An integrator of automated warehouses wants a driverless forklift truck to sell inside its own systems. Its customers move Euro pallets between conveyors, floor places and racking, day and night, with few people on shift. The truck must find its way, pick up and stack pallets by itself, stop for people, and go to a charger between jobs. Staff must be able to drive it by hand when it is stuck, and to exchange the energy store without a crane. It works indoors on a dry, level floor.

The maker is a steel fabricator with an assembly hall. It cannot carry large dies at this volume, and its milling hours are scarce.

| Need | Target or limit |
|---|---|
| Payload, load centre 600 mm from the fork heel | 1600 kg to 3 m, 1200 kg to 3.5 m, 800 kg to 4.6 m, 500 kg to 5.5 m, 400 kg to 6 m |
| Travel speed | 1.5 m/s |
| Fork speed, laden | at least 0.1 m/s |
| Aisle for a right-angle turn with a 1200 x 800 mm pallet | 2600 mm |
| Height, lowered (doorways) | 3300 mm at most |
| Fork lift available within that height | at least 1500 mm |
| Width | 1000 mm at most |
| Mass with energy store (goods lifts) | 2100 kg at most |
| Pallet, EN 13698-1, entered at its 800 mm end | openings 100 mm high, from 72.5 to 300 mm either side of the middle |
| Existing 24 V charger | brushes meet the truck's side 410 and 500 mm above the floor, ±5 mm |
| Safety | ISO 3691-4 |
| Volume | 150 a year |
| Cost to build | €40,000 at most |

# The design

**What the load does**

The payload weighs 1600 × 9.81 = 15.7 kN. Its centre lies 832 mm behind the middle of the mast, so the mast sees 15.7 × 0.832 = 13.1 kN m. At 6 m the load is only 400 kg, but the stages then overlap least. These two cases size the mast.

**1. Put the wheels under the load**

- A counterbalanced truck carries the load at least 600 mm ahead of its axle. At the 2100 kg limit its own centre of gravity must sit 1600 × 600 / 2100 = 457 mm behind that axle just to balance. Any reserve would be ballast, and there is no mass left for it.
- Legs outside the pallet need 800 + 2 × (124 + 20) = 1088 mm. The limit is 1000 mm.
- So the legs run under the forks and enter the pallet with them. The load centre falls 30 mm from the load-wheel pivots, and the legs carry nearly all of it.

Each fork is an open box, 198 mm wide, over a leg 124 mm wide. Lowered, its top is 90 mm above the floor, 10 mm under the pallet's boards, with about 15 mm free on each side. Two S355 bars of 25 x 65 mm make each fork's walls. Four bars share the load: 15,700 × 600 / 4 / (25 × 65² / 6) = 134 MPa. The heel has an 80 mm radius, ground smooth, with no weld across it; its curve raises the stress to 145 MPa. S355 this thick yields at 345 MPa, but the blade's long welds run through this section too, and their fatigue life must be worked out before release.

**2. Three mast stages to pass the door**

The forks rise 5910 mm. With two stages each must travel 2955 mm; with 440 mm of overlap the rails are 3395 mm long, over the limit before a sensor is fitted. Three stages close to 2720 mm.

The rails are rolled S355 channel, 141 mm deep, nested 52 mm apart. Payload alone stresses a pair to 13.1 kN m / 2 / 104,700 mm³ = 63 MPa. Rollers at the heads of the outer and middle rails bear on bars welded to the next stage. They keep the guide base at 1940 mm with 1600 kg at 3 m, and 440 mm at 6 m.

**3. Lift 1.9 m before the mast grows**

If all stages rose together, 1500 mm of fork lift would raise the mast by 1500 × 4000 / 5910 = 1015 mm, to 3735 mm. A central cylinder therefore lifts the carriage first, by 2 × 955 = 1910 mm. Two side cylinders then extend the mast. Leaf chains double both strokes.

- One oil line feeds all three. The 65 mm ram holds the full load at about 107 bar and the two 45 mm rams at about 130 bar (estimates), so the central one moves first without a sequence valve.
- The pump gives 10.6 l/min: 177 cm³/s / 33.2 cm² = 53 mm/s at the ram, 106 mm/s at the forks. At 140 bar that is 2.5 kW, from a 3 kW motor.
- A main chain carries about (1600 + 400) × 9.81 / 2 = 9.8 kN. It is certified for 58 kN.
- Burst valves in the cylinder ports guard against a torn hose.

**4. One sprung drive wheel between two rigid castors**

A rigid drive wheel with sprung castors would leave a three-point base under a 6 m mast. Here the castors are rigid corners and the drive wheel slides on two pillars.

- **Grip:** the brake holds 16 × 23.1 / 0.115 = 3210 N, which needs 5.4 kN on the tyre at a friction of 0.6. Two springs of 2.86 kN and the unit's 100 kg give 6.7 kN, and 6.2 kN after 12 mm of droop.
- **Traction:** 110 N m at a 115 mm radius pulls 957 N. Rolling 3.4 t at 2% takes about 670 N. The motor's 2900 rpm through 23.1:1 gives 1.5 m/s.
- **Steering:** turning on the spot takes about 0.6 × 6700 × 0.02 = 80 N m. The motor, a 40:1 reducer and a 5:1 gear pair give 200 N m. A four-point slewing ring carries the unit.
- **Guides:** a peak pull of 2870 N loads each lower bush with 3.5 kN, or 2.2 MPa.

**5. Battery across the truck**

The 24 V, 280 Ah battery measures 300 x 624 mm. Lying lengthwise it would add 324 mm to the truck and to the aisle. A lead battery suits the cost aim. It rolls out sideways on six rollers once a panel and a screwed stop are off. Two copper bars meet the charger; a contactor keeps them dead until the truck has docked.

**6. Eyes and leads**

Two safety scanners look out through a low slot at the front corners. A third sits at one rear corner; a fourth was left out for cost, but is needed. The navigation scanner stands on the fixed outer mast, so lifting doesn't move it. Carriage cables run over grooved acetal sheaves. The safety controller has its own channels of speed, steering angle, height and pressure, and enforces the load chart.

**7. Plate and formed sheet**

At 150 a year castings would need patterns and milling, so the structure is cut plate, welded in jigs.

**Making**

- Chassis, ties, carriage, forks: S355 and S235, laser, plasma or flame cut, drilled, welded, powder coated.
- Mast rails: sawn channel, pressed straight after welding, tracks left bare.
- Stubs, sheaves, axles, pillars: turned.
- Steering gear and pinion: hobbed.
- Brackets and bumper: laser cut, folded or rolled.
- Front cover, hood, lid, head shell: vacuum-formed ABS. Fins and screen housing are small enough to injection mould.
- Oil tank: rotationally moulded HDPE.
- Bought: motors, gearbox, slewing ring, wheels, cylinders, chains, pump, valves, battery, controllers, sensors.

**Assembly and service**

1. Weld and coat the frames.
2. Fit bogies, battery rollers, castors and floor scanners.
3. Fit charging contacts, electrical panel and valve block; then drive carrier, springs, gearbox, pump, tank and motors.
4. Nest the carriage and mast stages, adding each pair of head rollers after its stage.
5. Lower the mast onto two pins, set it plumb with two eccentrics and bolt it.
6. Lay chains, hoses and cables; fit head, covers and screen.
7. Roll in the battery, close the panels, fit the bumper, fill, bleed and calibrate.

A front hatch opens to the steering gears, and its switch stops the drives.

**Check against the brief**

| Target | Verdict |
|---|---|
| Payload chart | Drives sized for it, static stresses well under yield; fatigue of the forks' welds to be worked out, stability to be tested |
| Travel 1.5 m/s | Met by calculation, 1.5 m/s. Once the tyre has worn by 8 mm, the motor's rated speed would give only 1.4 m/s. The controller then lets the motor run up to 2900 × 115 / 107 = 3120 rpm, and the motor is ordered for 3200 rpm |
| Forks 0.1 m/s | 0.106 m/s in the slower phase by calculation, if the pump delivers 93% of its 11.4 l/min. Below 87% it misses: the flow must be measured laden with warm oil, and the pump enlarged if it falls short |
| Aisle 2600 mm | **Missed.** 1990 + √(570² + 400²) = 2686 mm bare, about 2890 mm with 200 mm clearance. Can the buyer widen the aisle to that? If not, the truck must be laid out anew, 290 mm shorter |
| Height 3300 mm | Met, 2936 mm |
| Lift within it 1500 mm | Met, 1910 mm, with the backrest then at 2945 mm |
| Width 1000 mm | Met, 896 mm over the rear scanner's hood, 972 mm with a second hood opposite |
| Mass 2100 kg | Budget 1600 kg; the deep rails bring the estimate to about 1840 kg. Within the limit, to be weighed |
| Pallet | Met, with 10 mm free above the forks and about 15 mm at each side |
| Charger | Heights met, bars centred at 411 and 501 mm. Room beside the charger for the fourth scanner's hood is still to be checked |
| Battery without a crane | Met by the roller bed: 240 kg on six rollers for 160 kg each. A trolley must take it at their height, 180 mm |
| Driving by hand | Met, a hand controller lies under the hood's lid |
| Day and night | Not shown. At 120 A, 80% of the 280 Ah takes at least 1.9 h to return; the buyer's jobs per hour must show whether the pauses suffice |
| Conveyors, racking | Open. The legs, 80 mm high, reach 785 mm past the fork heel; the buyer must say whether the floor under both is free for them |
| ISO 3691-4 | To be tested |
| Cost €40,000 | Not costed; a priced parts list is still needed. Served by welded plate, formed covers and a lead battery; the fourth scanner and the stabiliser rollers add to it |

Weak spots I accept, must prove or must change:

- At the chart's limits the wheels alone hold a side slope of only about 2%. The truck then leans on a pad 13 mm above the floor, and tips at an estimated 6.5 to 9%. A tilt test comes before release. By then each pad must have given way to a roller just ahead of the rear scanners' hoods, locked down on the floor before the mast extends, with its load and the new tipping slope worked out.
- If starting takes twice the rolling drag, the peak pull just fails to start the laden truck on a 5% ramp. The brief's floor is level; ramps must stay off the truck's routes.
- With the forks down, the load hides one of its own sides from the rear scanner. Before release, a fourth scanner must watch that side from the other rear corner, with its hood clear of the charger. A photocell's foot stands in that corner, and its new place must be worked out too.
- Each main chain has its own switch; with only one switch, the other chain could break unseen and leave 19.6 kN on the one that remains. The switches see a break at any height, but slack only above about 3.7 m. Before release, both chains must show slack as soon as the mast extends; closed, its inner stage rests on the middle one. A sensor for that, and its place among the hoses, must still be worked out.

The model doesn't have these changes yet: it still shows the pads, three safety scanners, and main chain switches that miss slack lower down.

design.py (build123d, millimetres) builds the pieces and their assembly, and ends with product, the parts list, where each made piece names the folder of its shop programs. Its other words: bodies: what moves as one, the first standing still; joins: how the copies of a body hold; joints: a tree, each at 0 in the pose drawn; stops: copies that meet at the end of a range; couples: gears, screws, belts and cables; rolls: how it runs on the floor; springs: their two ends; cables: drawn only; order: each copy with the way it comes from, and how far; show: about six seconds of the product at work; along: threaded on before the wire is fixed; carries: the load of its use; yearly: how many are made in a year; spec: the ratings, loads, sizes and flows of such a product; drives: what moves each axis; tools: tool points with their payload. Part 1 of 7:

FILE: design.py
"""Compact autonomous stacker: one steered drive wheel, forks over legs, three-stage free-lift mast.

x runs from the nose to the fork tips and is 0 at the front edge of the side plates. The charging side is -y ("near").
Frame plates are drawn on their own face, with the truck's datums in that face.
"""
import math
from functools import cache

from build123d import *


# ---------------------------------------------------------------- chassis
BODY_HALF, BODY_END, SIDE_T = 360, 1145, 8
BAY_HALF = BODY_HALF - SIDE_T
GROUND, GUARD_T = 25, 25
SLOT_Z, SLOT_END = GROUND + GUARD_T, 200
SIDE_TOP, REAR_TOP = 1362, 1285
BULKHEAD_T, FRONT_WALL_X, REAR_WALL_X = 6, 397, 728
BATTERY_X = (FRONT_WALL_X + BULKHEAD_T + REAR_WALL_X) / 2
BATTERY_Z, OPENING_TOP, OPENING_W, DOOR_TOP = 175, 1092, 320, 928
BATTERY = (300, 624, 720)
BED_ROLLER_D, BED_ROLLER_L, BED_AXLE_D, BED_Z, BED_PITCH, BED_ROLLERS = 40, 280, 12, 160, 110, 6
BED_PLAY, BED_SHOULDER_D, BED_SHOULDER_L = 4, 10, 12  # an axle is short of the rear bulkhead and floats there
REAR_WALL_WINDOWS = [(y, z) for y in ((-295, -30), (30, 295)) for z in ((240, 535), (595, 890))]
BATTERY_STOP, BATTERY_STOP_SCREWS = (110, 30, 30), [(-35, 0), (35, 0)]
BATTERY_STOP_Y = (BATTERY[1] + BATTERY_STOP[1]) / 2 + 1
DRIVE_PLATE_Z, DRIVE_PLATE_T = 265, 20
BAY_Z = DRIVE_PLATE_Z + DRIVE_PLATE_T
DECK_Z, DECK_T = 1346, 4
DECK_TOP = DECK_Z + DECK_T
GUARD_POSTS = [(62, -172), (62, 172)]
DOOR_SCREW_Y, DOOR_SCREW_DX, DOOR_PIN_DX, DOOR_T = 335, 142, 100, 2

# ---------------------------------------------------------------- bumper skirt
NOSE_X, NOSE_R, SKIRT_HALF, SKIRT_T, SKIRT_CORNER_R = -75, 1000, 410, 6, 66
SKIRT_Z, SKIRT_TOP, NOSE_ANGLE, SEAM_Y = 125, 290, 12, 260
SKIRT_TAIL = [(165, SKIRT_HALF), (246, 367)]
SEAM_SCREW_DY, SEAM_SCREW_Z = 19, (SKIRT_Z + 30, SKIRT_TOP - 30)
SKIRT_POST = (10, 76)
CAP_SCREWS = [(95, 384), (140, 384)]

# ---------------------------------------------------------------- legs and load wheels
LEG_Y, LEG_W, LEG_H, LEG_END = 190, 124, 55, 2070
BRACE_X, BRACE_T = 1120, 30
FOOT_PLATE_Z, FOOT_PLATE_T = GROUND + LEG_H, 25
LOAD_AXLE_X, BOGIE_PIVOT_Z, BOGIE_REACH = 1915, 48, 54
LOAD_ROLLER_D, LOAD_ROLLER_W, BOGIE_INSIDE, BOGIE_T = 80, 70, 74, 10
BOGIE_WINDOW_L = 2 * BOGIE_REACH + LOAD_ROLLER_D + 16
LEG_POCKET_X, LEG_POCKET_W = (780, 930), 68  # under the foot plate, where a leg bears little
STABILISER, STABILISER_X = (56, 60, 12), 1102  # reaches out as far as the bumper

# ---------------------------------------------------------------- covers
COVER_HALF, COVER_WALL, COVER_Z, COVER_BACK = 351, 3.5, BAY_Z + 2, 28
CROWN, CROWN_HALF = 14, 226
# y, face x, top edge z, depth of the bevel under the top edge
COVER_ROWS = [(0, -28, 1200, 16), (228, -28, 1200, 16), (264, -11, 1213, 11), (338, -2, 1241, 7), (400, 20, 1265, 4)]
# y, face x at the lower edge, top z, radius of the brow, which makes a groove inside each corner
HOOD_ROWS = [(0, -14, 1364, 40), (222, -14, 1364, 40), (262, -3, 1354, 54), (284, -1, 1354, 54), (312, 2, 1354, 30), (400, 10, 1354, 30)]
HOOD_Z, HOOD_TOP, HOOD_WALL, HOOD_BACK = 1204, 1354, 4, 660
HATCH_HALF, HATCH_Z, HATCH_SAG, HATCH_GAP = 190, (413, 509), 14, 3
LID_X, LID_HALF, LID_Z, LID_H = (38, 325), 218, 1364.5, 16
POCKET_X, POCKET_HALF, POCKET_DEPTH = (85, 255), 130, 80
TRAY_X, TRAY_T, TRAY_WAY_Z = (POCKET_X[0] + 2, POCKET_X[1] - 2), 2, -53
HOOD_POCKET_X, HOOD_POCKET_HALF = (POCKET_X[0] - 15, POCKET_X[1] + 15), 192
LID_GRIP_W, LID_GRIP_DEPTH, LID_LIP_W, LID_LIP_H, LID_PLAY = 90, 28, 20, 20, 0.5
TRAY_SCREWS = [(x, y) for x in (106, 234) for y in (-158, 158)]
HOOD_SCREWS = [(130, -202), (130, 202)]  # under the lid
COVER_FIX, COVER_BLOCK_T = (44, 300), 12
COVER_SCREW, COVER_RAIL_Z, COVER_RAIL, DRIVER_HOLE = (54, 145), 1120, (30, 2 * BAY_HALF, 8), 15  # under the lid
WING_T, TAPE_T, ACCESS_T = 3, 1, 4
WING_PADS = [(45, 610), (50, 900), (50, 1200), (220, 1000), (330, 1180), (600, 1310)]
FAR_WING_PADS = WING_PADS + [(50, 390)]
WING_TOP = [(276, 1068, 60), (410, 1127, 6), (430, 1191, 6), (625, 1270, 10), (643, 1357, 8), (14, 1237, 22)]
NEAR_WING, FAR_WING = [(6, 561, 3), (181, 603, 6)] + WING_TOP, [(6, 296, 3), (135, 375, 6)] + WING_TOP
DOOR_HANDLE, DOOR_HANDLE_PITCH = (174, 14, 38), 160
ACCESS_X, ACCESS_TOP = 100, 920
ACCESS_SCREWS = [(121, 602), (121, 902)]

# ---------------------------------------------------------------- charging contacts
CHARGE_X, CHARGE_Z, CHARGE_H, CHARGE_T, CHARGE_BASE_T = 222, 456, 164, 32, 8
BAR_L, BAR_W, BAR_T, BAR_SINK, BAR_DZ, BAR_SCREW_PITCH = 190, 45, 8, 5, 45, 78
BLOCK_SCREWS = [(-79, 0), (79, 0)]
SADDLES, SADDLE_T = [(337, 904), (375, 880)], 8
BASE_SCREWS = [(x, z) for x in (-176, 162) for z in (-63, 63)]

# ---------------------------------------------------------------- fins and screen
FIN_X, FIN_Y, FIN_BASE_T, FIN_TIP_T, LENS_T = 420, 336, 30, 16, 8
FIN_WALL, FIN_FOOT_H, LENS_Z, LENS_PLAY = 2.5, 8, 23, 0.2
FIN = [(0, 0), (56, 236, 30), (96, 270, 24), (133, 252, 8), (135, 165, 10), (227, 26, 8), (228, 0)]
FRONT_LENS = [(0, LENS_Z), (50, 238, 30), (78, 262), (88, 262), (88, 250), (68, 222), (60, LENS_Z)]
REAR_LENS = [(126, 246), (140, 246, 6), (230, 98, 16), (230, LENS_Z), (177, LENS_Z), (126, 150)]
FIN_SCREWS, FIN_BOARDS = (92, 144), ((44, 1), (192, -1))
FIN_BOARD, FIN_BOARD_HOLE, FIN_PLUG_DX = (60, 22, 1.6), 26, 16
SCREEN_X, SCREEN_Z, SCREEN_W, SCREEN_H, SCREEN_PROUD = 350, 1551, 280, 204, 15
CONSOLE_W, CONSOLE_DEPTH, FASCIA_T = 376, 50, 5
BUTTON_Y, STOP_DZ, BUTTON_DZ = 162, 60, (20, -19, -58)
DISPLAY_SCREWS = [(y, z) for y in (-100, 100) for z in (-88, 88)]
FASCIA_SCREWS = [(y, z) for y in (-128, 128) for z in (-86, 86)]
CONSOLE_SCREWS = [(y, z) for y in (-48, 48) for z in (-70, 70)]  # near the housing's walls, to bear a blow on a stop button
STAND_X, STAND_HALF, STAND_T = SCREEN_X + FASCIA_T + CONSOLE_DEPTH, 60, 3
STAND_BACK = [(4, 288), (92, 280), (180, 140), (222, 112), (222, 0)]
STAND_SCREWS = [(x, y) for x in (35, 190) for y in (-35, 35)]
READER_Z, READER_SCREWS = 1426, [(-34, 0), (34, 0)]
SIDE_STOP_Z, SIDE_STOP_SCREWS = 1322, [(-32, 0), (32, 0)]

# ---------------------------------------------------------------- mast
MAST_X, RAIL_FLANGE, RAIL_WALL = 1053, 45, 16
TRACK_W = 109  # rolled to +-0.5, pressed straight after welding and left bare; 0.3 to 1.3 over the rollers
RAIL_DEPTH = TRACK_W + 2 * RAIL_WALL
RAIL_FRONT, RAIL_REAR = MAST_X - RAIL_DEPTH / 2, MAST_X + RAIL_DEPTH / 2
OUTER_Y, STAGE_PITCH = 320, 52
MIDDLE_Y, INNER_Y, CHEEK_Y = (OUTER_Y - k * STAGE_PITCH for k in (1, 2, 3))
SOLE_Z, SOLE_T = FOOT_PLATE_Z + FOOT_PLATE_T, 15
OUTER_Z, STAGE_Z, MAST_TOP = SOLE_Z + SOLE_T, 130, 2720
MAIN_STROKE, FREE_STROKE = 2000, 955  # the chains double both, to a fork height of 6000
TIE_T, STAGE_TIE_T = 50, 40
TOP_TIE_X, TOP_TIE_Z, WRAP_TIE_X, WRAP_TIE_Z, BRACKET_Z = 765, MAST_TOP - TIE_T, 744, 2172, 1832
STEADY_Z, STEADY_T = 2360, 12
TIE_HALF, TIE_CLAMP, TIE_CLAMP_T, TIE_CLAMP_SCREWS = 357, (975, 2208), 12, [(-21, 0), (21, 0)]
MIDDLE_TIE_X, MIDDLE_TIE_Z, RAM_BRACKET_Z, HEAD_TIE_T, INNER_FOOT_Z, COLLAR_Z = 890, (STAGE_Z, 2090), 2450, 25, 170, 1200
HEAD_TIE_Z = MAST_TOP - HEAD_TIE_T
RAM_BRACKET_T, INNER_FOOT_T, COLLAR_T, WELD_LAND = 80, 50, 25, 6
HANGER_W, HANGER_T, HANGER_LAP = 80, 25, 50
ROLLER_D, ROLLER_W, STUB_D, STUB_SHOULDER, PAD_T = 108.2, 21, 35, 7, 6.8
HEAD_ROLLER_D, HEAD_STUB_D, HEAD_ROLLER_DX, HEAD_ROLLER_Z = 88.4, 45, 8, (2630, 2670)  # in the outer and middle rails
HEAD_STUB_SCREWS = [(0, -12.5), (0, 12.5)]
TRACK_BAR, TRACK_BAR_PLAY, TRACK_BAR_END = (12, 30, MAIN_STROKE + 60), 0.1, 20
FOOT_ROLLER_Z, ROLLER_APPROACH = 190, 110  # at full stroke a stage's upper rollers stay so far under the head rollers
MIDDLE_ROLLER_Z, INNER_ROLLER_Z = ((FOOT_ROLLER_Z, z - MAIN_STROKE - ROLLER_APPROACH) for z in HEAD_ROLLER_Z)
CARRIAGE_ROLLER_Z = (FOOT_ROLLER_Z, 710)
OVERRUN = 15  # forks that land in the main lift let their sprung anchors drop fully before the carriage meets its stops
STOP_H, STOP_SCREW_DX, PAD_SHIM_T = 30, 24, 1
STOP_Z = CARRIAGE_ROLLER_Z[1] + 2 * FREE_STROKE + ROLLER_D / 2 + OVERRUN
SHEAVE_D, SHEAVE_W, CHAIN_R, CHAIN_T = 110, 30, 54, 15
CHAIN_KEEPERS, KEEPER_THREAD = [(-24, 66), (24, 66)], 12  # tubes 4 off the chain, half the height of the flanges
MAIN_SHEAVE = (896, 198, 2416)
SHEAVE_OFFSET = STUB_SHOULDER + ROLLER_W / 2
MAIN_RAM, MAIN_BARREL_D, MAIN_RAM_D, MAIN_BARREL_TOP = (930, 280), 60, 45, 2380
FREE_RAM_X, FREE_BARREL_D, FREE_RAM_D, FREE_BARREL_TOP = 1015, 80, 65, 1400
BARREL_PLAY = 1  # of a painted barrel in its masked bore
CROSS_HEAD, CROSS_HEAD_Z = (70, 80, 120), 1440
FREE_SHEAVE_Y, FREE_SHEAVE_Z = CROSS_HEAD[1] / 2 + SHEAVE_OFFSET, CROSS_HEAD_Z + 36
HOSE_R, HOSE_PITCH, HOSE_SHEAVE_W, HOSE_AXLE_H, SKEW = 80, 15, 48, 100, 36
YOKE_INSIDE, YOKE_T, YOKE_BASE_T, KEEPER_H = 50, 4, 8, 194
YOKE_SCREWS = [(0, -17), (0, 17)]
HOSE_D, CLAMP_GAP, CLAMP_SCREW_DY = 13, 12, 36
LINE_LUG, LINE_LUG_END, LINE_LUG_Z, LINE_SCREWS = (12, 25), -48, 360, [(-27, 0), (-39, 0)]
P_CLIP_R, P_CLIP_T, P_CLIP_REACH = 9, 2, 17
SOLE_BOLTS = [(835, -300), (835, 300), (855, -120), (855, 120)]
MAST_SWITCH_AT, MAST_SWITCH_SCREWS = (MIDDLE_TIE_X, 70), [(-20, -7), (-20, 7)]
MAST_SWITCH_L, MAST_SWITCH_H, MAST_SWITCH_OUT, MAST_SWITCH_GAP, MAST_BRACKET_T, MAST_BRACKET_W = 50, 24, 35, 1.5, 3, 30
CHAIN_SWITCH_H, CHAIN_SWITCH_OUT, CHAIN_SWITCH_GAP, CHAIN_BRACKET_T, CHAIN_BRACKET_SCREWS = 112, 24, 11, 3, [(0, 40), (0, 52)]
MAST_BOLT = (987, 1233)
MAST_PAD_W, MAST_PAD_Z, MAST_PAD_T, MAST_SHIM_T, RAMP_ANGLE = 100, (-38, 40), 8, 4, 60
ECCENTRIC_D, ECCENTRIC_T, ECCENTRIC_THROW, ECCENTRIC_PLAY = 40, 12, 2, 0.3
M16_WASHER = (17, 30, 3)
RUB_STRIP, RUB_STRIP_X, RUB_STRIP_SCREWS = (30, 280, 15), 905, [(0, -120), (0, 120)]
RUB_SLEEVE_D, RUB_SLEEVE_H = 14, RUB_STRIP[2] + 2
MAST_PIN, MAST_PIN_D, MAST_PIN_L, MAST_PIN_PLAY = (868, 266), 16, 40, 0.3

# ---------------------------------------------------------------- carriage and forks
HEEL_X, BLADE_TOP = 1285, 90
BLADE_L, BLADE_W, BLADE_H, BLADE_T, FORK_SPREAD = 1150, 198, 65, 6, 570
FORK_Y = (FORK_SPREAD - BLADE_W) / 2
APRON_T, CARRIAGE_HALF, CARRIAGE_TOP = 8, 342, 640
APRON_X = HEEL_X - APRON_T
SHANK_X, SHANK_T, CHEEK_T, BLADE_TAIL = 1160, 25, 20, 80
SHANK_DY, BLADE_HALF = (BLADE_W - SHANK_T) / 2, BLADE_W / 2 - SHANK_T
HEEL_R, HEEL_RUN_OUT, APRON_Z = 80, 25, BLADE_TOP + 10
TAPER_X, TIP_L, TIP_H, TIP_ANGLE = 450, 150, 25, 15
TIP_LEAD = TIP_L * math.tan(math.radians(TIP_ANGLE))
ANCHOR_PLATE_Z, ANCHOR_PLATE_T = 325, 25
ANCHOR_SPRING = dict(wire=3.2, outer=30, active_coils=3.5, free_length=48, fitted_length=30)  # 286 N
ANCHOR_SLEEVE, ANCHOR_WASHER, LOCK_NUT_H = (17, 22, ANCHOR_SPRING["fitted_length"]), (17, 50, 3), 8
SLACK_SWITCH_L, SLACK_SWITCH_DX, SLACK_SWITCH_GAP = 70, 22, 1.5
CONDUIT_D, CONDUIT_WALL, CONDUIT_R = 8, 1.5, 24
CONDUIT_RISE, CONDUIT_TURN_X, CONDUIT_TURN, CONDUIT_TAIL = 180, 940, 30, 120
BACKREST_X, BACKREST_W, BACKREST_T, BACKREST_TOP, BACKREST_ROD_Z = 1255, 55, 8, 1035, 810
BACKREST_SCREW_Z = (353, 500)
BACKREST_SHIM_T = 1.5  # takes up the scatter of the rolled hoop and the welded carriage
BACKREST_HALF = CARRIAGE_HALF + BACKREST_SHIM_T
TIP_CELL, CELL_SCREW_PITCH = (1090, 0), 25
CAMERA_Z, CAMERA_SCREWS = 190, [(-52, 0), (52, 0)]
JUNCTION_X, JUNCTION_SCREWS = 1125, [(30, -18), (30, 18)]
HEIGHT_ENCODER, HEIGHT_ENCODER_SCREWS = (1094, -85), [(-20, 67), (20, 67)]
WIRE_END_L, WIRE_END_THREAD = 15, 10

# ---------------------------------------------------------------- sensor head
HEAD_X, HEAD_L, HEAD_W, HEAD_Z, HEAD_H, HEAD_WALL = 545, 360, 262, 2752, 116, 2.5
HEAD_PLATE_Z, HEAD_PLATE_T, RISER_H, NAV_HOLE = 2745, 5, 50, 76
NAV_SCREWS = [(x, y) for x in (-45, 45) for y in (-45, 45)]
COLUMN_X, COLUMN_HALF, COLUMN_Z, COLUMN_T = 682, 70, 2490, 4
HEAD_FLANGE_T, HEAD_STRAP = 8, (782, 2542)
COLUMN_SCREWS = [(y, TOP_TIE_Z + z) for y in (-102, 102) for z in (13, 37)]
SHELL_POSTS = [(-72, 0), (72, 0)]
TILT_AT, TILT_ANGLE, TILT_SCREWS = (485, 2636), 22, [(5, -56), (38, -56)]
DOWN_SENSOR, DOWN_SCREWS, DOWN_BRACKET_SCREWS = (592, 2595), [(0, -20), (0, 20)], [(-42, 2578), (42, 2578)]
CABLE_ENTRY_T, CABLE_ENTRY_SCREWS = 3, [(-42, 0), (42, 0)]
LAMP_AT, LAMP_FOOT_X, LAMP_TILT, LAMP_SCREWS = (362, -145, 2700), 420, 30, [(0, -11), (0, 11)]

# ---------------------------------------------------------------- drive, all of it
STEER_X, WHEEL_D, WHEEL_W, STEER_RANGE = 150, 230, 70, 100
MODULE, GEAR_TEETH, PINION_TEETH, GEAR_T = 3, 100, 20, 25
PINION_Y = MODULE * (GEAR_TEETH + PINION_TEETH) / 2
SLEW_D, SLEW_RACE, SLEW_BORE, SLEW_H, SLEW_OUTER_PCD, SLEW_INNER_PCD = 330, 268, 200, 35, 302, 230
DROOP, BUMP, DRIVE_CARRIER_T, CARRIER_ARM_W = 12, 8, 20, 90
SLEW_Z = BAY_Z + DROOP + DRIVE_CARRIER_T
DRIVE_SPRING = dict(wire=10, outer=84, active_coils=11, free_length=375, fitted_length=250)  # 22.9 N/mm, 2.86 kN as fitted
PILLAR_Y, PILLAR_D, PILLAR_BORE, PILLAR_PLAY, PILLAR_STUD_L, PILLAR_THREAD, SPRING_CAP_T = 300, 40, 20, 0.08, 450, 18, 12
PILLAR_H = SLEW_Z - BAY_Z + DRIVE_SPRING["fitted_length"]
GUIDE_TUBE_D, GUIDE_TUBE_L, BUSH_D, BUSH_L, BUSH_PRESS = 54, PILLAR_H - DROOP - BUMP, 44, 40, 0.06
GEAR_Z = SLEW_Z + SLEW_H + 5
MOTOR_Z, MOTOR_D, MOTOR_H, MOTOR_PCD = GEAR_Z + GEAR_T + 2, 150, 220, 172
BRAKE_H, BRAKE_PCD, WHEEL_PCD = 48, 112, 80
STEER_BLOCK, STEER_BLOCK_Y = (CARRIER_ARM_W - 10, 30, 73), 238
STEER_BRACKET_Z, STEER_BRACKET_T, STEER_PCD, REDUCER_H = SLEW_Z + STEER_BLOCK[2], 8, 66, 95
STEER_BRACKET_SCREWS = [(x, STEER_BLOCK_Y) for x in (-29, 29)]
STOP_PIN_R, SWITCH_BRACKET_Z, SWITCH_BRACKET_SCREWS = 134, SLEW_Z + 103, [(-11, -218), (11, -218)]
STEER_STOP_ANGLE, STEER_STOP_T, STOP_POST_X, STOP_POST_W, STOP_POST_H = 105, 12, (167, 192), 60, 68
STEER_STOP_SCREWS = [(sum(STOP_POST_X) / 2, y) for y in (19, 53)]
HELICAL_RATIO, BEVEL_RATIO, LAYSHAFT_Y, STEER_REDUCTION = 4.2, 5.5, 62, 40
CASTOR, CASTOR_D, CASTOR_W, CASTOR_TRAIL = (275, 232), 150, 58, 35
CASTOR_PLATE, CASTOR_SHIM_T = (135, 110), 3
CASTOR_SCREWS = [(x, y) for x in (-52.5, 52.5) for y in (-40, 40)]
SCANNER, SCANNER_TOP, SCANNER_H, SCANNER_BACK = (44, 344), 186, 116, 52
SCANNER_SCREWS = [(y, z) for y in (-28, 28) for z in (-45, -12)]
SCANNER_BRACKET_T, SCANNER_BRACKET_SCREWS = 5, [(67, -12), (67, 12)]
REAR_SCANNER_X, CARRIER_T, CARRIER_SCREWS = 1085, 12, [(-32, 268), (32, 268)]
SHROUD_SCREWS = [(CARRIER_T / 2, z) for z in (157, 245)]
REAR_SCANNER_WAY, SENSOR_WAY_D, HOSE_WAY_D, GROMMET_L = (REAR_SCANNER_X, SCANNER_TOP + 55), 22, 36, 6
SIDE_FOOT_X, SIDE_CELL, SIDE_CELL_WAY = (1068, 1150), (-388, 76), (1062.5, 128)

# ---------------------------------------------------------------- hydraulics and electrics, all of them
PUMP_AT, PUMP_PCD, PUMP_BRACKET_T = (305, -215, 505), 120, 6
PUMP_BRACKET_SCREWS = [(-60, -60), (60, -60)]
VALVE_AT, VALVE_SCREWS, VALVE_DEPTH = (-34, 605), [(-48, -28), (48, 28)], 58
VALVE_INLET, VALVE_OUTLET, VALVE_DRAIN = (30, -58), (-44, -58), (-72, -30)
SUCTION_HOSE, RETURN_HOSE, TAIL_L, HOSE_CLIP_W = (16, 23), (10, 16), 28, 9  # bore and outside
HOSE_WAY, MANIFOLD_SCREWS = (365, 10, 129), [(-52, 0), (52, 0)]
TANK, TANK_Y, TANK_Z, TANK_WALL, TANK_R = (182, 186, 460), 220, 395, 4, 20  # 10.9 litres above the ports; the rams take 9.5
TANK_PORTS, TANK_PAD, TANK_PAD_GAP = [(2, 42), (50, 42)], (6, 120, 30), 4
SHELF_SCREWS, STRAP_Z, STRAP_SCREW_DY = [(-55, -42), (55, -42)], 750, 114
PANEL_Z, PANEL_HALF, PANEL_T = (870, 1320), 335, 8
PANEL_X = FRONT_WALL_X - PANEL_T
PANEL_SCREWS = [(y, z) for y in (-320, 320) for z in (884, 1075, 1306)]
# y, z, width, height, depth, screw pitch across, screw pitch up
UNITS = {"Pump controller": (-220, 985, 150, 200, 66, 130, 180), "Traction controller": (-50, 985, 150, 200, 66, 130, 180),
         "Steering controller": (108, 965, 120, 160, 52, 100, 140), "DC converter": (245, 965, 90, 160, 50, 70, 140),
         "Main fuse": (-298, 1236, 40, 120, 62, 0, 104), "Charge contactor": (-241, 1240, 72, 130, 70, 0, 114),
         "Line contactor": (-173, 1240, 60, 130, 70, 0, 114), "Safety contactor": (-109, 1240, 60, 130, 70, 0, 114),
         "Vehicle computer": (20, 1245, 190, 120, 60, 174, 90), "Precharge relay": (-88, 1130, 30, 86, 40, 0, 70),
         "Control fuse": (-57, 1130, 30, 80, 40, 0, 64), "Battery guard": (-26, 1130, 30, 86, 40, 0, 70),
         "Steering fuse": (105, 1130, 30, 80, 66, 0, 64), "Sounder": (152, 1130, 50, 80, 35, 0, 64),
         "Charge fuse": (-208, 1130, 40, 86, 62, 0, 70)}
UNIT_FLANGE = 6
FAN_AT, FAN_SIZE, FAN_T, FAN_HOLE = (-145, 1130), 80, 25, 76
FAN_SCREWS = [(y, z) for y in (-35.75, 35.75) for z in (-35.75, 35.75)]
POWER_WAY, SIGNAL_WAY, MAST_WAY, WAY_D = (-270, 1135), (30, 1130), (110, 1130), 70
DRIVER_BOARD, DRIVER_BOARD_AT, SPACER_H = (100, 70, 1.6), (235, 1130), 10
DRIVER_BOARD_HOLES = [(x, y) for x in (-45, 45) for y in (-30, 30)]
SUPPLY_PLUG, CONTROL_PLUG, LAMP_PLUGS = (-30, -26), (15, -26), [(15 * k, 26) for k in range(-2, 3)]
DIN_RAIL_AT, DIN_RAIL_L, DIN_RAIL_SCREWS = (215, 1250), 170, [(-76, 0), (76, 0)]
BATTERY_PLUG, BATTERY_PLUG_SCREWS = (-245, 982), [(0, -22), (0, 22)]

# ---------------------------------------------------------------- threads
PITCH = {3: 0.5, 4: 0.7, 5: 0.8, 6: 1, 8: 1.25, 10: 1.5, 12: 1.75, 16: 2}
CLEAR = {3: 3.4, 4: 4.5, 5: 5.5, 6: 6.6, 8: 9, 10: 11, 12: 13.5, 16: 17.5}

UP, DOWN, AFT, FORE, FAR, NEAR = (Vector(v) for v in [(0, 0, 1), (0, 0, -1), (1, 0, 0), (-1, 0, 0), (0, 1, 0), (0, -1, 0)])
SIDES = (-1, 1)
CUT = Mode.SUBTRACT


# ================================================================ sketch features
def polygon(corners):
    """A face through corners (x, y) or (x, y, radius)."""
    points, runs = [Vector(*c[:2]) for c in corners], []
    for k, (corner, p) in enumerate(zip(corners, points)):
        radius = corner[2] if len(corner) > 2 else 0
        a, b = (points[k - 1] - p).normalized(), (points[(k + 1) % len(points)] - p).normalized()
        half = math.radians(a.get_angle(b)) / 2
        back = radius / math.tan(half)
        crest = p + (a + b).normalized() * (radius / math.sin(half) - radius) if radius else None
        runs.append((p + a * back, crest, p + b * back))
    edges = []
    for (start, crest, end), following in zip(runs, runs[1:] + runs[:1]):
        if crest is not None:
            edges.append(Edge.make_three_point_arc(start, crest, end))
        edges.append(Edge.make_line(end, following[0]))
    face = Face(Wire(edges))
    return face if face.normal_at().Z > 0 else -face


def outline(corners, mode=Mode.ADD):
    add(polygon(corners), mode=mode)


def mirrored(corners):
    """A half outline on +y, completed about y = 0."""
    return corners + [(c[0], -c[1], *c[2:]) for c in reversed(corners) if c[1]]


def rect(x, y, r=0, mode=Mode.ADD):
    outline([(x[0], y[0], r), (x[1], y[0], r), (x[1], y[1], r), (x[0], y[1], r)], mode)


def holes(d, points):
    with Locations(*points):
        Circle(d / 2, mode=CUT)


def folded(line, t, r):
    """The section of folded sheet that lies to the left of the line, with inside radius r."""
    points = [Vector(*p) for p in line]
    ways = [(b - a).normalized() for a, b in zip(points, points[1:])]
    right, left = [], []
    for k, p in enumerate(points):
        a, b = ways[max(k - 1, 0)], ways[min(k, len(ways) - 1)]
        q = p + UP.cross(a + b) * (t / (1 + a.dot(b)))
        inside = r[k - 1] if isinstance(r, tuple) and 0 < k < len(ways) else r
        radii = (0, 0) if k in (0, len(ways)) else (inside + t, inside) if a.cross(b).Z > 0 else (inside, inside + t)
        right.append((p.X, p.Y, radii[0]))
        left.append((q.X, q.Y, radii[1]))
    outline(right + left[::-1])


def span(size, middle=0):
    return middle - size / 2, middle + size / 2


def polar(r, angle, centre=(0, 0)):
    return centre[0] + r * math.cos(math.radians(angle)), centre[1] + r * math.sin(math.radians(angle))


def bolt_circle(d, count, start=0, centre=(0, 0)):
    return [polar(d / 2, start + 360 * k / count, centre) for k in range(count)]


def grid(dx, dy, centre=(0, 0)):
    return [(x, y) for x in dict.fromkeys(span(dx, centre[0])) for y in dict.fromkeys(span(dy, centre[1]))]


def both(points):
    return [(x, side * y) for side in SIDES for x, y in points]


def shifted(points, dx, dy=0):
    return [(x + dx, y + dy) for x, y in points]


def at_x(x, points):
    return [(x, y, z) for y, z in points]


def at_y(y, points):
    return [(x, y, z) for x, z in points]


def at_z(z, points):
    return [(x, y, z) for x, y in points]


# ================================================================ solid features
def block(x, y, z, r=0, along=Axis.Z, mode=Mode.ADD):
    """A box between the given limits, its edges along one axis rounded."""
    box = Solid.make_box(x[1] - x[0], y[1] - y[0], z[1] - z[0], Plane((x[0], y[0], z[0])))
    add(box.fillet(r, box.edges().filter_by(along)) if r else box, mode=mode)


def bosses(d, starts, way, length, mode=Mode.ADD):
    with Locations(*[Plane(start, z_dir=way) for start in starts]):
        Cylinder(d / 2, length, align=(Align.CENTER, Align.CENTER, Align.MIN), mode=mode)


def bores(d, starts, way, depth):
    bosses(d, starts, way, depth, CUT)


def disc(d, z0, z1, mode=Mode.ADD):
    bosses(d, [(0, 0, z0)], UP, z1 - z0, mode)


def cones(d, starts, way, depth):
    with Locations(*[Plane(start, z_dir=way) for start in starts]):
        Cone(d / 2, 0, depth, align=(Align.CENTER, Align.CENTER, Align.MIN), mode=CUT)


def tapped(size, starts, way, depth):
    """Blind threads, drilled three pitches deeper."""
    core, drilled = size - PITCH[size], depth + 3 * PITCH[size]
    bores(size, starts, way, depth)
    bores(core, starts, way, drilled)
    cones(core, [Vector(start) + way * drilled for start in starts], way, 0.3 * core)


def countersunk(size, starts, way, depth):
    """Clearance holes with a seat for an ISO 10642 head."""
    bores(CLEAR[size], starts, way, depth)
    cones(2.24 * size, starts, way, 1.12 * size)


def turned(profile, mode=Mode.ADD):
    """A body of revolution about z, from corners (radius, z)."""
    revolve(Plane.XZ * polygon(profile), Axis.Z, mode=mode)


def hexagon(across_flats, z0, z1, mode=Mode.ADD):
    extrude(Plane.XY.offset(z0) * polygon(bolt_circle(across_flats / math.cos(math.pi / 6), 6)), z1 - z0, mode=mode)


def gear_face(teeth, backlash):
    """Involute spur teeth of 20 degrees, one tooth on +x."""
    pitch_r, pressure = MODULE * teeth / 2, math.radians(20)
    base, tip, root = pitch_r * math.cos(pressure), pitch_r + MODULE, pitch_r - 1.25 * MODULE

    def half_angle(r):
        roll = math.acos(min(base / r, 1))
        return math.degrees((math.pi * MODULE / 2 - backlash) / (2 * pitch_r) + math.tan(pressure) - pressure - math.tan(roll) + roll)

    low = max(base, root)
    radii, edges = [low + (tip - low) * (k / 4) ** 1.5 for k in range(5)], []
    for k in range(teeth):
        middle, step = 360 * k / teeth, 360 / teeth
        for side in SIDES:
            edges.append(Edge.make_spline([Vector(polar(r, middle + side * half_angle(r))) for r in radii]))
            if root < base:
                edges.append(Edge.make_line(*(polar(r, middle + side * half_angle(base)) for r in (root, base))))
        edges.append(Edge.make_three_point_arc(*(polar(tip, middle + s * half_angle(tip)) for s in (-1, 0, 1))))
        edges.append(Edge.make_three_point_arc(*(polar(root, middle + a) for a in (half_angle(low), step / 2, step - half_angle(low)))))
    face = Face(Wire.combine(edges)[0])
    return face if face.normal_at().Z > 0 else -face


# ================================================================ vacuum-formed covers
def row_at(rows, y, blend=12):
    """The sizes of a cover at y: straight between its rows, creases blended, the middle crowned."""
    def sharp(v):
        a, b = next((a, b) for a, b in zip(rows, rows[1:]) if v <= b[0])
        sizes = [p + (q - p) * (v - a[0]) / (b[0] - a[0]) for p, q in zip(a[1:], b[1:])]
        return [sizes[0] - CROWN * max(0, 1 - (v / CROWN_HALF) ** 2), *sizes[1:]]
    samples = [sharp(abs(y + blend * k / 6)) for k in range(-6, 7)]
    return [sum(column) / len(samples) for column in zip(*samples)]


def slant(rows, y, column):
    """How much thicker a wall measures in a section at y than square to its face."""
    return math.hypot(1, (row_at(rows, y + 1)[column] - row_at(rows, y - 1)[column]) / 2)


def across(section, beyond=0, steps=27):
    """A smooth solid through side sections from one edge of the body to the other."""
    stations = [COVER_HALF * k / steps for k in range(-steps - beyond, steps + beyond + 1)]
    return Solid.make_loft([Plane.XZ.offset(-y) * polygon(section(y)).outer_wire() for y in stations])


def cover_corners(y):
    x, top, bevel = row_at(COVER_ROWS, y)
    return [Vector(x, COVER_Z), Vector(x, top - 32), Vector(x + bevel, top - 2), Vector(COVER_BACK, top)]


def cover_line(y, depth, beyond=0):
    """Side view of the front cover at y, depth under its skin: face, bevel, top flange."""
    before, corners, after = (cover_corners(y + step) for step in (-1, 0, 1))
    ways = [(b - a).normalized() for a, b in zip(corners, corners[1:])]

    def sunk(edge, k):
        inward = ways[edge].cross(UP)
        return corners[k] + inward * depth * math.hypot(1, (after[k] - before[k]).dot(inward) / 2)

    knees = [sunk(k - 1, k) + ways[k - 1] * ((sunk(k, k) - sunk(k - 1, k)).cross(ways[k]).Z / ways[k - 1].cross(ways[k]).Z) for k in (1, 2)]
    points = [sunk(0, 0) - ways[0] * beyond, *knees, sunk(2, 3) + ways[2] * beyond]
    return [(p.X, p.Y, radius) for p, radius in zip(points, (0, 24 - depth, 10 - depth, 0))]


def cover_inside(y):
    return cover_line(y, COVER_WALL)[0][0]


@cache
def cover_skin():
    return across(lambda y: cover_line(y, 0) + cover_line(y, COVER_WALL)[::-1])


def hatch_outline(gap):
    half, (low, high) = HATCH_HALF + gap, HATCH_Z
    return [(-half, high + gap, 3 + gap), (-half, low - gap, 3 + gap), (0, low - gap - 2 * HATCH_SAG, 1000), (half, low - gap, 3 + gap),
            (half, high + gap, 3 + gap)]


def make_front_cover():
    with BuildPart() as part:
        add(cover_skin())
        with BuildSketch(Plane.YZ):
            outline(hatch_outline(HATCH_GAP))
        extrude(amount=-60, mode=CUT)
    return part.part


def make_hatch():
    with BuildPart() as part:
        add(cover_skin())
        with BuildSketch(Plane.YZ):
            outline(hatch_outline(0))
        extrude(amount=-60, mode=Mode.INTERSECT)
    return part.part


def hood_line(y, depth, beyond=0):
    """Side view of the hood at y, depth under its skin: brow, top, rear slope."""
    x, top, brow = row_at(HOOD_ROWS, y)
    x, top, low = x + depth * slant(HOOD_ROWS, y, 0), top - depth * slant(HOOD_ROWS, y, 1), HOOD_Z - beyond
    front = lambda z: x + (z - HOOD_Z) * math.tan(math.radians(3))
    rear = lambda z: HOOD_BACK + 8 - depth / math.cos(math.radians(18)) + (HOOD_TOP - z) * math.tan(math.radians(18))
    return [(front(low), low), (front(top), top, brow - depth), (rear(top), top, 20 - depth), (rear(low), low)]


def hood_openings():
    """Outlines that the router cuts in the hood's top: the controller pocket and the screen stand."""
    return [[(x, y, 10) for x, y in mirrored([(x0, half), (x1, half)])]
            for x0, x1, half in [(*HOOD_POCKET_X, HOOD_POCKET_HALF), (STAND_X - 5, STAND_X + STAND_BACK[-1][0] + 5, STAND_HALF + 5)]]


def hood_edge(side):
    """The lower edge of the hood's brow rises with the front cover's."""
    (y0, _, z0, _), (y1, _, z1, _) = COVER_ROWS[1], COVER_ROWS[-1]
    return [(side * (y0 - 4), HOOD_Z), (side * (y1 - 4), HOOD_Z + z1 - z0)]


FIN_SCREW_HOLES = both([(FIN_X + x, FIN_Y) for x in FIN_SCREWS])
FIN_LEAD_D, FIN_LEAD_HOLES = 18, both([(FIN_X + x + way * FIN_PLUG_DX, FIN_Y) for x, way in FIN_BOARDS])


def make_hood():
    with BuildPart() as part:
        add(across(lambda y: hood_line(y, 0) + hood_line(y, HOOD_WALL)[::-1]))
        with BuildSketch(Plane.XY.offset(DECK_Z)):
            for opening in hood_openings():
                outline(opening)
        extrude(amount=30, mode=CUT)
        with BuildSketch(Plane.YZ):
            for side in SIDES:
                low, high = hood_edge(side)
                outline([low, high, (high[0], HOOD_Z - 10), (low[0], HOOD_Z - 10)])
        extrude(amount=40, both=True, mode=CUT)
        bores(CLEAR[6], at_z(DECK_Z, FIN_SCREW_HOLES), UP, 20)
        bores(CLEAR[4], at_z(DECK_Z, HOOD_SCREWS), UP, 20)
        bores(DRIVER_HOLE, at_z(DECK_Z, both([COVER_SCREW])), UP, 20)
        bores(FIN_LEAD_D, at_z(DECK_Z, FIN_LEAD_HOLES), UP, 20)
    return part.part


def lid_body(depth=0, beyond=0):
    """The lid over the hand controller's pocket, depth under its skin."""
    draft = 20
    grow = beyond * math.tan(math.radians(draft)) - depth / math.cos(math.radians(draft))
    with BuildPart() as part:
        for z, inset in ((-beyond, -grow), (LID_H - depth, (LID_H - depth + beyond) * math.tan(math.radians(draft)) - grow)):
            with BuildSketch(Plane.XY.offset(z)):
                outline(mirrored([(LID_X[0] + inset, LID_HALF - inset, 70 - inset), (LID_X[1] - inset, LID_HALF - inset, 40 - inset)]))
        loft(ruled=True)
        fillet(part.edges().group_by(Axis.Z)[-1], 10 - depth)
    return part.part


def lid_grip():
    """The notch in the lid's rear edge, where the fingers hook under its top."""
    return mirrored([(LID_X[1] - LID_GRIP_DEPTH, LID_GRIP_W / 2, 12), (LID_X[1] + 16, LID_GRIP_W / 2, 12)])


def make_lid():
    with BuildPart() as part:
        add(lid_body())
        add(lid_body(COVER_WALL, 2), mode=CUT)
        with BuildSketch():
            outline(lid_grip())
        extrude(amount=LID_H, mode=CUT)
    return part.part


def make_lid_lip():
    """Two are bonded under the lid and drop into the ends of the hood's opening"""
    with BuildPart() as part:
        with BuildSketch():
            SlotOverall(HOOD_POCKET_X[1] - HOOD_POCKET_X[0] - 2 * LID_PLAY, LID_LIP_W)
        extrude(amount=-LID_LIP_H)
    return part.part


def head_body(depth=0, beyond=0):
    """The head's shell, depth under its skin: a drafted rim, a broad bevel and a flat crown."""
    draft, rim, bevel, corner = math.tan(math.radians(4)), 72, 62, 112
    levels = [(-beyond, depth - beyond * draft), (rim - depth / 2, depth + rim * draft), (HEAD_H - depth, bevel + depth / 3)]
    with BuildPart() as part:
        for z, inset in levels:
            with BuildSketch(Plane.XY.offset(z)):
                RectangleRounded(HEAD_L - 2 * inset, HEAD_W - 2 * inset, corner - inset)
        loft(ruled=True)
        for (z, _), radius in zip(levels[1:], (36, 30)):
            fillet([e for e in part.edges() if abs(e.center().Z - z) < 0.01], radius - depth)
    return part.part


def make_head_shell():
    with BuildPart() as part:
        add(head_body())
        add(head_body(HEAD_WALL, 2), mode=CUT)
        bores(NAV_HOLE, [(0, 0, HEAD_H)], DOWN, 10)
        bores(CLEAR[5], at_z(HEAD_H, SHELL_POSTS), DOWN, 10)
    return part.part


# ================================================================ cover fixings, wings and panels
def cover_fixing(x, y, hole):
    """Bonded behind the front cover"""
    half = 22
    with BuildPart() as part:
        with BuildSketch():
            outline([(cover_inside(y - half) - x + 0.05, -half), (14, -half, 6), (14, half, 6), (cover_inside(y + half) - x + 0.05, half)])
            holes(hole, [(0, 0)])
        extrude(amount=COVER_BLOCK_T / 2, both=True)
    return part.part


def make_cover_block():
    return cover_fixing(*COVER_FIX, CLEAR[6])


def make_cover_tongue():
    return cover_fixing(*COVER_SCREW, 7.5)


STRIKE, STRIKE_X = (16, 32, 2), -12


def make_hatch_strike():
    with BuildPart() as part:
        block(span(STRIKE[0]), span(STRIKE[1]), (0, STRIKE[2]), r=2)
    return part.part


def access_outline(gap):
    return [(ACCESS_X + gap, 540), (300, 540), (300, ACCESS_TOP - gap), (ACCESS_X + gap, ACCESS_TOP - gap, 22 - gap)]


def wing(side):
    with BuildPart() as part:
        with BuildSketch(Plane.XZ):
            outline(NEAR_WING if side < 0 else FAR_WING)
            if side < 0:
                outline(access_outline(-2), CUT)
        extrude(amount=WING_T, dir=FAR * side)
    return part.part


def make_near_wing():
    return wing(-1)


def make_far_wing():
    return wing(1)


def make_wing_pad():
    with BuildPart() as part:
        Box(30, TAPE_T, 30)
    return part.part


def make_access_panel():
    with BuildPart() as part:
        with BuildSketch(Plane.XZ):
            outline(NEAR_WING)
            outline(access_outline(2), Mode.INTERSECT)
            holes(CLEAR[5], ACCESS_SCREWS)
        extrude(amount=ACCESS_T)
    return part.part


def make_battery_panel():
    """Its lower flange is notched round the battery stop."""
    height, flange, inset = DOOR_TOP - BATTERY_Z, BODY_HALF - BATTERY[1] / 2 - 2, BODY_HALF - DOOR_SCREW_Y
    with BuildPart() as part:
        with BuildSketch(Plane.YZ):
            folded([(-flange, 0), (0, 0), (0, height), (-flange, height)], DOOR_T, DOOR_T)
        extrude(amount=OPENING_W / 2 - 4, both=True)
        block(span(BATTERY_STOP[0] + 10), (-flange, BATTERY_STOP_Y + BATTERY_STOP[1] / 2 + 2 - BODY_HALF), (0, DOOR_T), mode=CUT)
        bores(9, at_z(height, grid(2 * DOOR_SCREW_DX, 0, (0, -inset))), DOWN, DOOR_T)
        bores(CLEAR[5], at_z(height, grid(DOOR_HANDLE_PITCH, 0, (0, -inset))), DOWN, DOOR_T)
    return part.part


DOOR_HANDLE_THREADS = at_z(0, grid(DOOR_HANDLE_PITCH, 0))


def make_panel_handle():
    """Lifts a battery panel off its pins."""
    length, bar, height = DOOR_HANDLE
    with BuildPart() as part:
        with BuildSketch(Plane.XZ):
            x, z = length / 2 - bar, height - bar
            folded([(-x, 0), (-x, z), (x, z), (x, 0)], bar, 8)
        extrude(amount=bar / 2, both=True)
        fillet([e for e in part.edges() if abs(e.center().Y) > 1 and e.center().Z > 1], 4)
        bores(5, DOOR_HANDLE_THREADS, UP, 12)
    return part.part


def make_controller_tray():
    """A closed bin that hangs in the deck under the lid; the hand controller's lead leaves it through a grommet"""
    half, t, (front, rear) = POCKET_HALF - 3, TRAY_T, TRAY_X
    with BuildPart() as part:
        with BuildSketch(Plane.YZ.offset(front + 2 * t)):
            folded([(-half - 45, 0), (-half, 0), (-half, -POCKET_DEPTH), (half, -POCKET_DEPTH), (half, 0), (half + 45, 0)], t, t)
        extrude(amount=rear - front - 4 * t)
        with BuildSketch(Plane.XZ):
            folded([(front, -t), (front, -POCKET_DEPTH), (rear, -POCKET_DEPTH), (rear, -t)], t, t)
        extrude(amount=half - 2 * t, both=True)
        bores(5.5, at_z(0, TRAY_SCREWS), UP, t)
        bores(SENSOR_WAY_D, [(rear, 0, TRAY_WAY_Z)], FORE, t)
    return part.part

# ================================================================ bumper skirt
NOSE_APEX = NOSE_X - NOSE_R * (1 / math.cos(math.radians(NOSE_ANGLE)) - 1)
NOSE_SLOPE = math.tan(math.radians(NOSE_ANGLE))


def skirt_point(along, depth=0, side=1):
    """A point of the bumper's plan: along its face from the seam, and depth behind that face."""
    x, y = polar(depth, -NOSE_ANGLE, polar(along, 90 - NOSE_ANGLE, (NOSE_APEX + SEAM_Y * NOSE_SLOPE, SEAM_Y)))
    return x, side * y


def seam_screws(way, side=1, foot=0):
    """The screws on one side of a seam, with their heights from foot, and the way that they point."""
    x, y = skirt_point(way * SEAM_SCREW_DY, side=side)
    return [(x, y, z - foot) for z in SEAM_SCREW_Z], Vector(polar(1, -side * NOSE_ANGLE))


def bumper_plan(inset):
    """Half of the bumper's plan from the nose to the start of its tail."""
    apex, half = NOSE_APEX + inset / math.cos(math.radians(NOSE_ANGLE)), SKIRT_HALF - inset
    return [(apex, 0, NOSE_R - inset), (apex + half * NOSE_SLOPE, half, SKIRT_CORNER_R - inset), (SKIRT_TAIL[0][0] - inset, half)]


def make_skirt_centre():
    with BuildPart() as part:
        with BuildSketch():
            folded([skirt_point(-1), (NOSE_APEX, 0), skirt_point(-1, side=-1)], SKIRT_T, NOSE_R - SKIRT_T)
        extrude(amount=SKIRT_TOP - SKIRT_Z)
        for side in SIDES:
            countersunk(6, *seam_screws(-1, side, SKIRT_Z), SKIRT_T)
    return part.part


def make_skirt_corner():
    with BuildPart() as part:
        with BuildSketch():
            folded([*SKIRT_TAIL[::-1], bumper_plan(0)[1][:2], skirt_point(1)], SKIRT_T, (9, SKIRT_CORNER_R - SKIRT_T))
        extrude(amount=SKIRT_TOP - SKIRT_Z)
        countersunk(6, *seam_screws(1, 1, SKIRT_Z), SKIRT_T)
    return part.part


def make_skirt_cap():
    with BuildPart() as part:
        with BuildSketch():
            outline(mirrored(bumper_plan(SKIRT_T) + [(SKIRT_TAIL[1][0] - 18, BODY_HALF + 8), (SKIRT_TAIL[1][0] - 18, 1)]))
            rect((NOSE_X, SLOT_END + 60), (BODY_HALF + 1, SKIRT_HALF), mode=Mode.INTERSECT)
            holes(CLEAR[8], CAP_SCREWS)
        extrude(amount=SKIRT_TOP - BAY_Z)
    return part.part


def make_skirt_post():
    """Is welded into a notch of the drive plate behind each seam; the skirt's plates are screwed to it"""
    t, width = SKIRT_POST
    with BuildPart() as part:
        block((0, t), span(width), (0, BAY_Z - SKIRT_Z))
        bores(6, [(0, way * SEAM_SCREW_DY, z - SKIRT_Z) for way in SIDES for z in SEAM_SCREW_Z], AFT, t)
    return part.part


# ================================================================ charging contacts
BAR_CENTRES = grid(0, 2 * BAR_DZ)
BAR_SCREWS = grid(2 * BAR_SCREW_PITCH, 2 * BAR_DZ)


def make_charging_base():
    with BuildPart() as part:
        with BuildSketch():
            rect((BASE_SCREWS[0][0] - 12, BASE_SCREWS[-1][0] + 12), span(CHARGE_H + 4), 6)
            holes(CLEAR[6], BASE_SCREWS)
            holes(6, BLOCK_SCREWS)
            holes(32, BAR_CENTRES)
        extrude(amount=CHARGE_BASE_T)
    return part.part


CHARGE_BLOCK_L, BAR_R, BLOCK_SCREW_SINK, BLOCK_SCREW_WELL, TERMINAL_WELL = 296, 8, 11, 13, 22


def make_charging_block():
    """Ramps at both ends lead the charger's brushes onto the bars. The terminals' nuts bear on the copper, through the wells."""
    half = CHARGE_BLOCK_L / 2
    with BuildPart() as part:
        with BuildSketch(Plane.XZ):
            outline([(-half, 0), (half, 0), (half - CHARGE_T, CHARGE_T), (CHARGE_T - half, CHARGE_T)])
        extrude(amount=CHARGE_H / 2, both=True)
        for x, y in BAR_CENTRES:
            block(span(BAR_L + 1, x), span(BAR_W + 1, y), (CHARGE_T - BAR_SINK, CHARGE_T), BAR_R + 0.5, mode=CUT)
        bores(8, at_z(0, BAR_SCREWS), UP, CHARGE_T)
        bores(TERMINAL_WELL, at_z(0, BAR_CENTRES), UP, CHARGE_T)
        bores(CLEAR[6], at_z(0, BLOCK_SCREWS), UP, CHARGE_T)
        bores(BLOCK_SCREW_WELL, at_z(CHARGE_T, BLOCK_SCREWS), DOWN, BLOCK_SCREW_SINK)
    return part.part


def make_charging_bar():
    with BuildPart() as part:
        block(span(BAR_L), span(BAR_W), (0, BAR_T), BAR_R)
        countersunk(8, [(k * BAR_SCREW_PITCH, 0, BAR_T) for k in (-1, 0, 1)], DOWN, BAR_T)
    return part.part


# ================================================================ signal fins
FIN_BOARD_Z = FIN_FOOT_H + SPACER_H


def fin_body(depth=0):
    """The fin, depth under its skin."""
    tip, foot, crest = max(corner[1] for corner in FIN), FIN_BASE_T / 2 - depth, FIN_TIP_T / 2 - depth
    with BuildPart() as part:
        with BuildSketch(Plane.XZ):
            outline(FIN)
            if depth:
                offset(amount=-depth)
        extrude(amount=FIN_BASE_T, both=True)
        with BuildSketch(Plane.YZ):
            outline([(-foot, 0), (foot, 0), (crest, tip), (-crest, tip)])
        extrude(amount=FIN[-1][0] + 10, mode=Mode.INTERSECT)
        fillet([e for e in part.edges() if abs(e.center().Y) > 1 and e.center().Z > depth + 1], 4 - depth)
        split(bisect_by=Plane.XY.offset(FIN_FOOT_H))
    return part.part


def lens_slit(corners, way):
    """The room of a lens, from its inner edge out along x."""
    xs, zs = sorted(c[0] for c in corners), sorted(c[1] for c in corners)
    with BuildPart() as part:
        block((xs[0], xs[-1] + 30) if way > 0 else (xs[0] - 30, xs[-1]), span(LENS_T + 2 * LENS_PLAY), (zs[0], zs[-1]))
    return part.part


def make_fin():
    with BuildPart() as part:
        add(fin_body())
        add(fin_body(FIN_WALL), mode=CUT)
        add([lens_slit(FRONT_LENS, -1), lens_slit(REAR_LENS, 1)], mode=CUT)
    return part.part


def make_fin_foot():
    """Carries the lamp boards and their sockets. The fin is bonded onto it; the lamp is unplugged and changed from the battery bay."""
    with BuildPart() as part:
        with BuildSketch():
            rect((0, FIN[-1][0]), span(FIN_BASE_T), 4)
            holes(6, [(x, 0) for x in FIN_SCREWS])
            holes(3, [(x + way * FIN_BOARD_HOLE, 0) for x, way in FIN_BOARDS])
            holes(12, [(x + way * FIN_PLUG_DX, 0) for x, way in FIN_BOARDS])
        extrude(amount=FIN_FOOT_H)
    return part.part


def lens(corners):
    with BuildPart() as part:
        with BuildSketch(Plane.XZ):
            outline(corners)
        extrude(amount=LENS_T / 2, both=True)
    return part.part


def make_front_lens():
    return lens(FRONT_LENS)


def make_rear_lens():
    return lens(REAR_LENS)


def make_fin_lamp_board():
    """Lights a lens from below"""
    length, width, t = FIN_BOARD
    with BuildPart() as part:
        block(span(length), span(width), (0, t), 2)
        bores(3.2, [(FIN_BOARD_HOLE, 0, 0)], UP, t)
    return part.part


# ================================================================ screen console
BUTTONS, KEY_SWITCH = [(-BUTTON_Y, z) for z in BUTTON_DZ] + [(BUTTON_Y, BUTTON_DZ[0])], [(BUTTON_Y, BUTTON_DZ[-1])]
STOP_BUTTONS = grid(2 * BUTTON_Y, 0, (0, STOP_DZ))
CONSOLE_WALL, FASCIA_SCREW_SEAT, CONSOLE_WAY_D = 3, 3.5, 44


def console_outline():
    y, z, corner = CONSOLE_W / 2, SCREEN_H / 2, 30
    outline(mirrored([(-y, z - corner, 10), (corner - y, z, 10), (y - corner, z, 10), (y, z - corner, 10)]))


def make_console_fascia():
    with BuildPart() as part:
        with BuildSketch(Plane.YZ):
            console_outline()
            rect(span(234), span(154), 4, CUT)
            holes(22.5, BUTTONS + KEY_SWITCH + STOP_BUTTONS)  # IEC 60947-5-1 mounting holes
            holes(CLEAR[4], DISPLAY_SCREWS)
            holes(4, FASCIA_SCREWS)
        extrude(amount=FASCIA_T)
    return part.part


def console_body(depth=0):
    """The housing, depth under its skin, with the wells of the fascia's screws."""
    with BuildPart() as part:
        with BuildSketch(Plane.YZ):
            console_outline()
            if depth:
                offset(amount=-depth)
        extrude(amount=CONSOLE_DEPTH - depth, taper=2)
        fillet(part.edges().group_by(Axis.X)[-1], 5 - depth)
        with BuildSketch(Plane.YZ.offset(0 if depth else FASCIA_SCREW_SEAT)), Locations(*FASCIA_SCREWS):
            Circle(6.5 if depth else 4.5)
        extrude(amount=CONSOLE_DEPTH, taper=-1, mode=CUT)
    return part.part


def make_console_housing():
    with BuildPart() as part:
        add(console_body())
        add(console_body(CONSOLE_WALL), mode=CUT)
        bores(CLEAR[4], at_x(0, FASCIA_SCREWS + CONSOLE_SCREWS), AFT, CONSOLE_DEPTH)
        bores(CONSOLE_WAY_D, [(0, 0, 0)], AFT, CONSOLE_DEPTH)
    return part.part


def make_stand_side():
    with BuildPart() as part:
        with BuildSketch(Plane.XZ):
            outline([(0, 0), (0, STAND_BACK[0][1]), STAND_BACK[0], *[(*p, 6) for p in STAND_BACK[1:-1]], STAND_BACK[-1]])
        extrude(amount=STAND_T / 2, both=True)
    return part.part
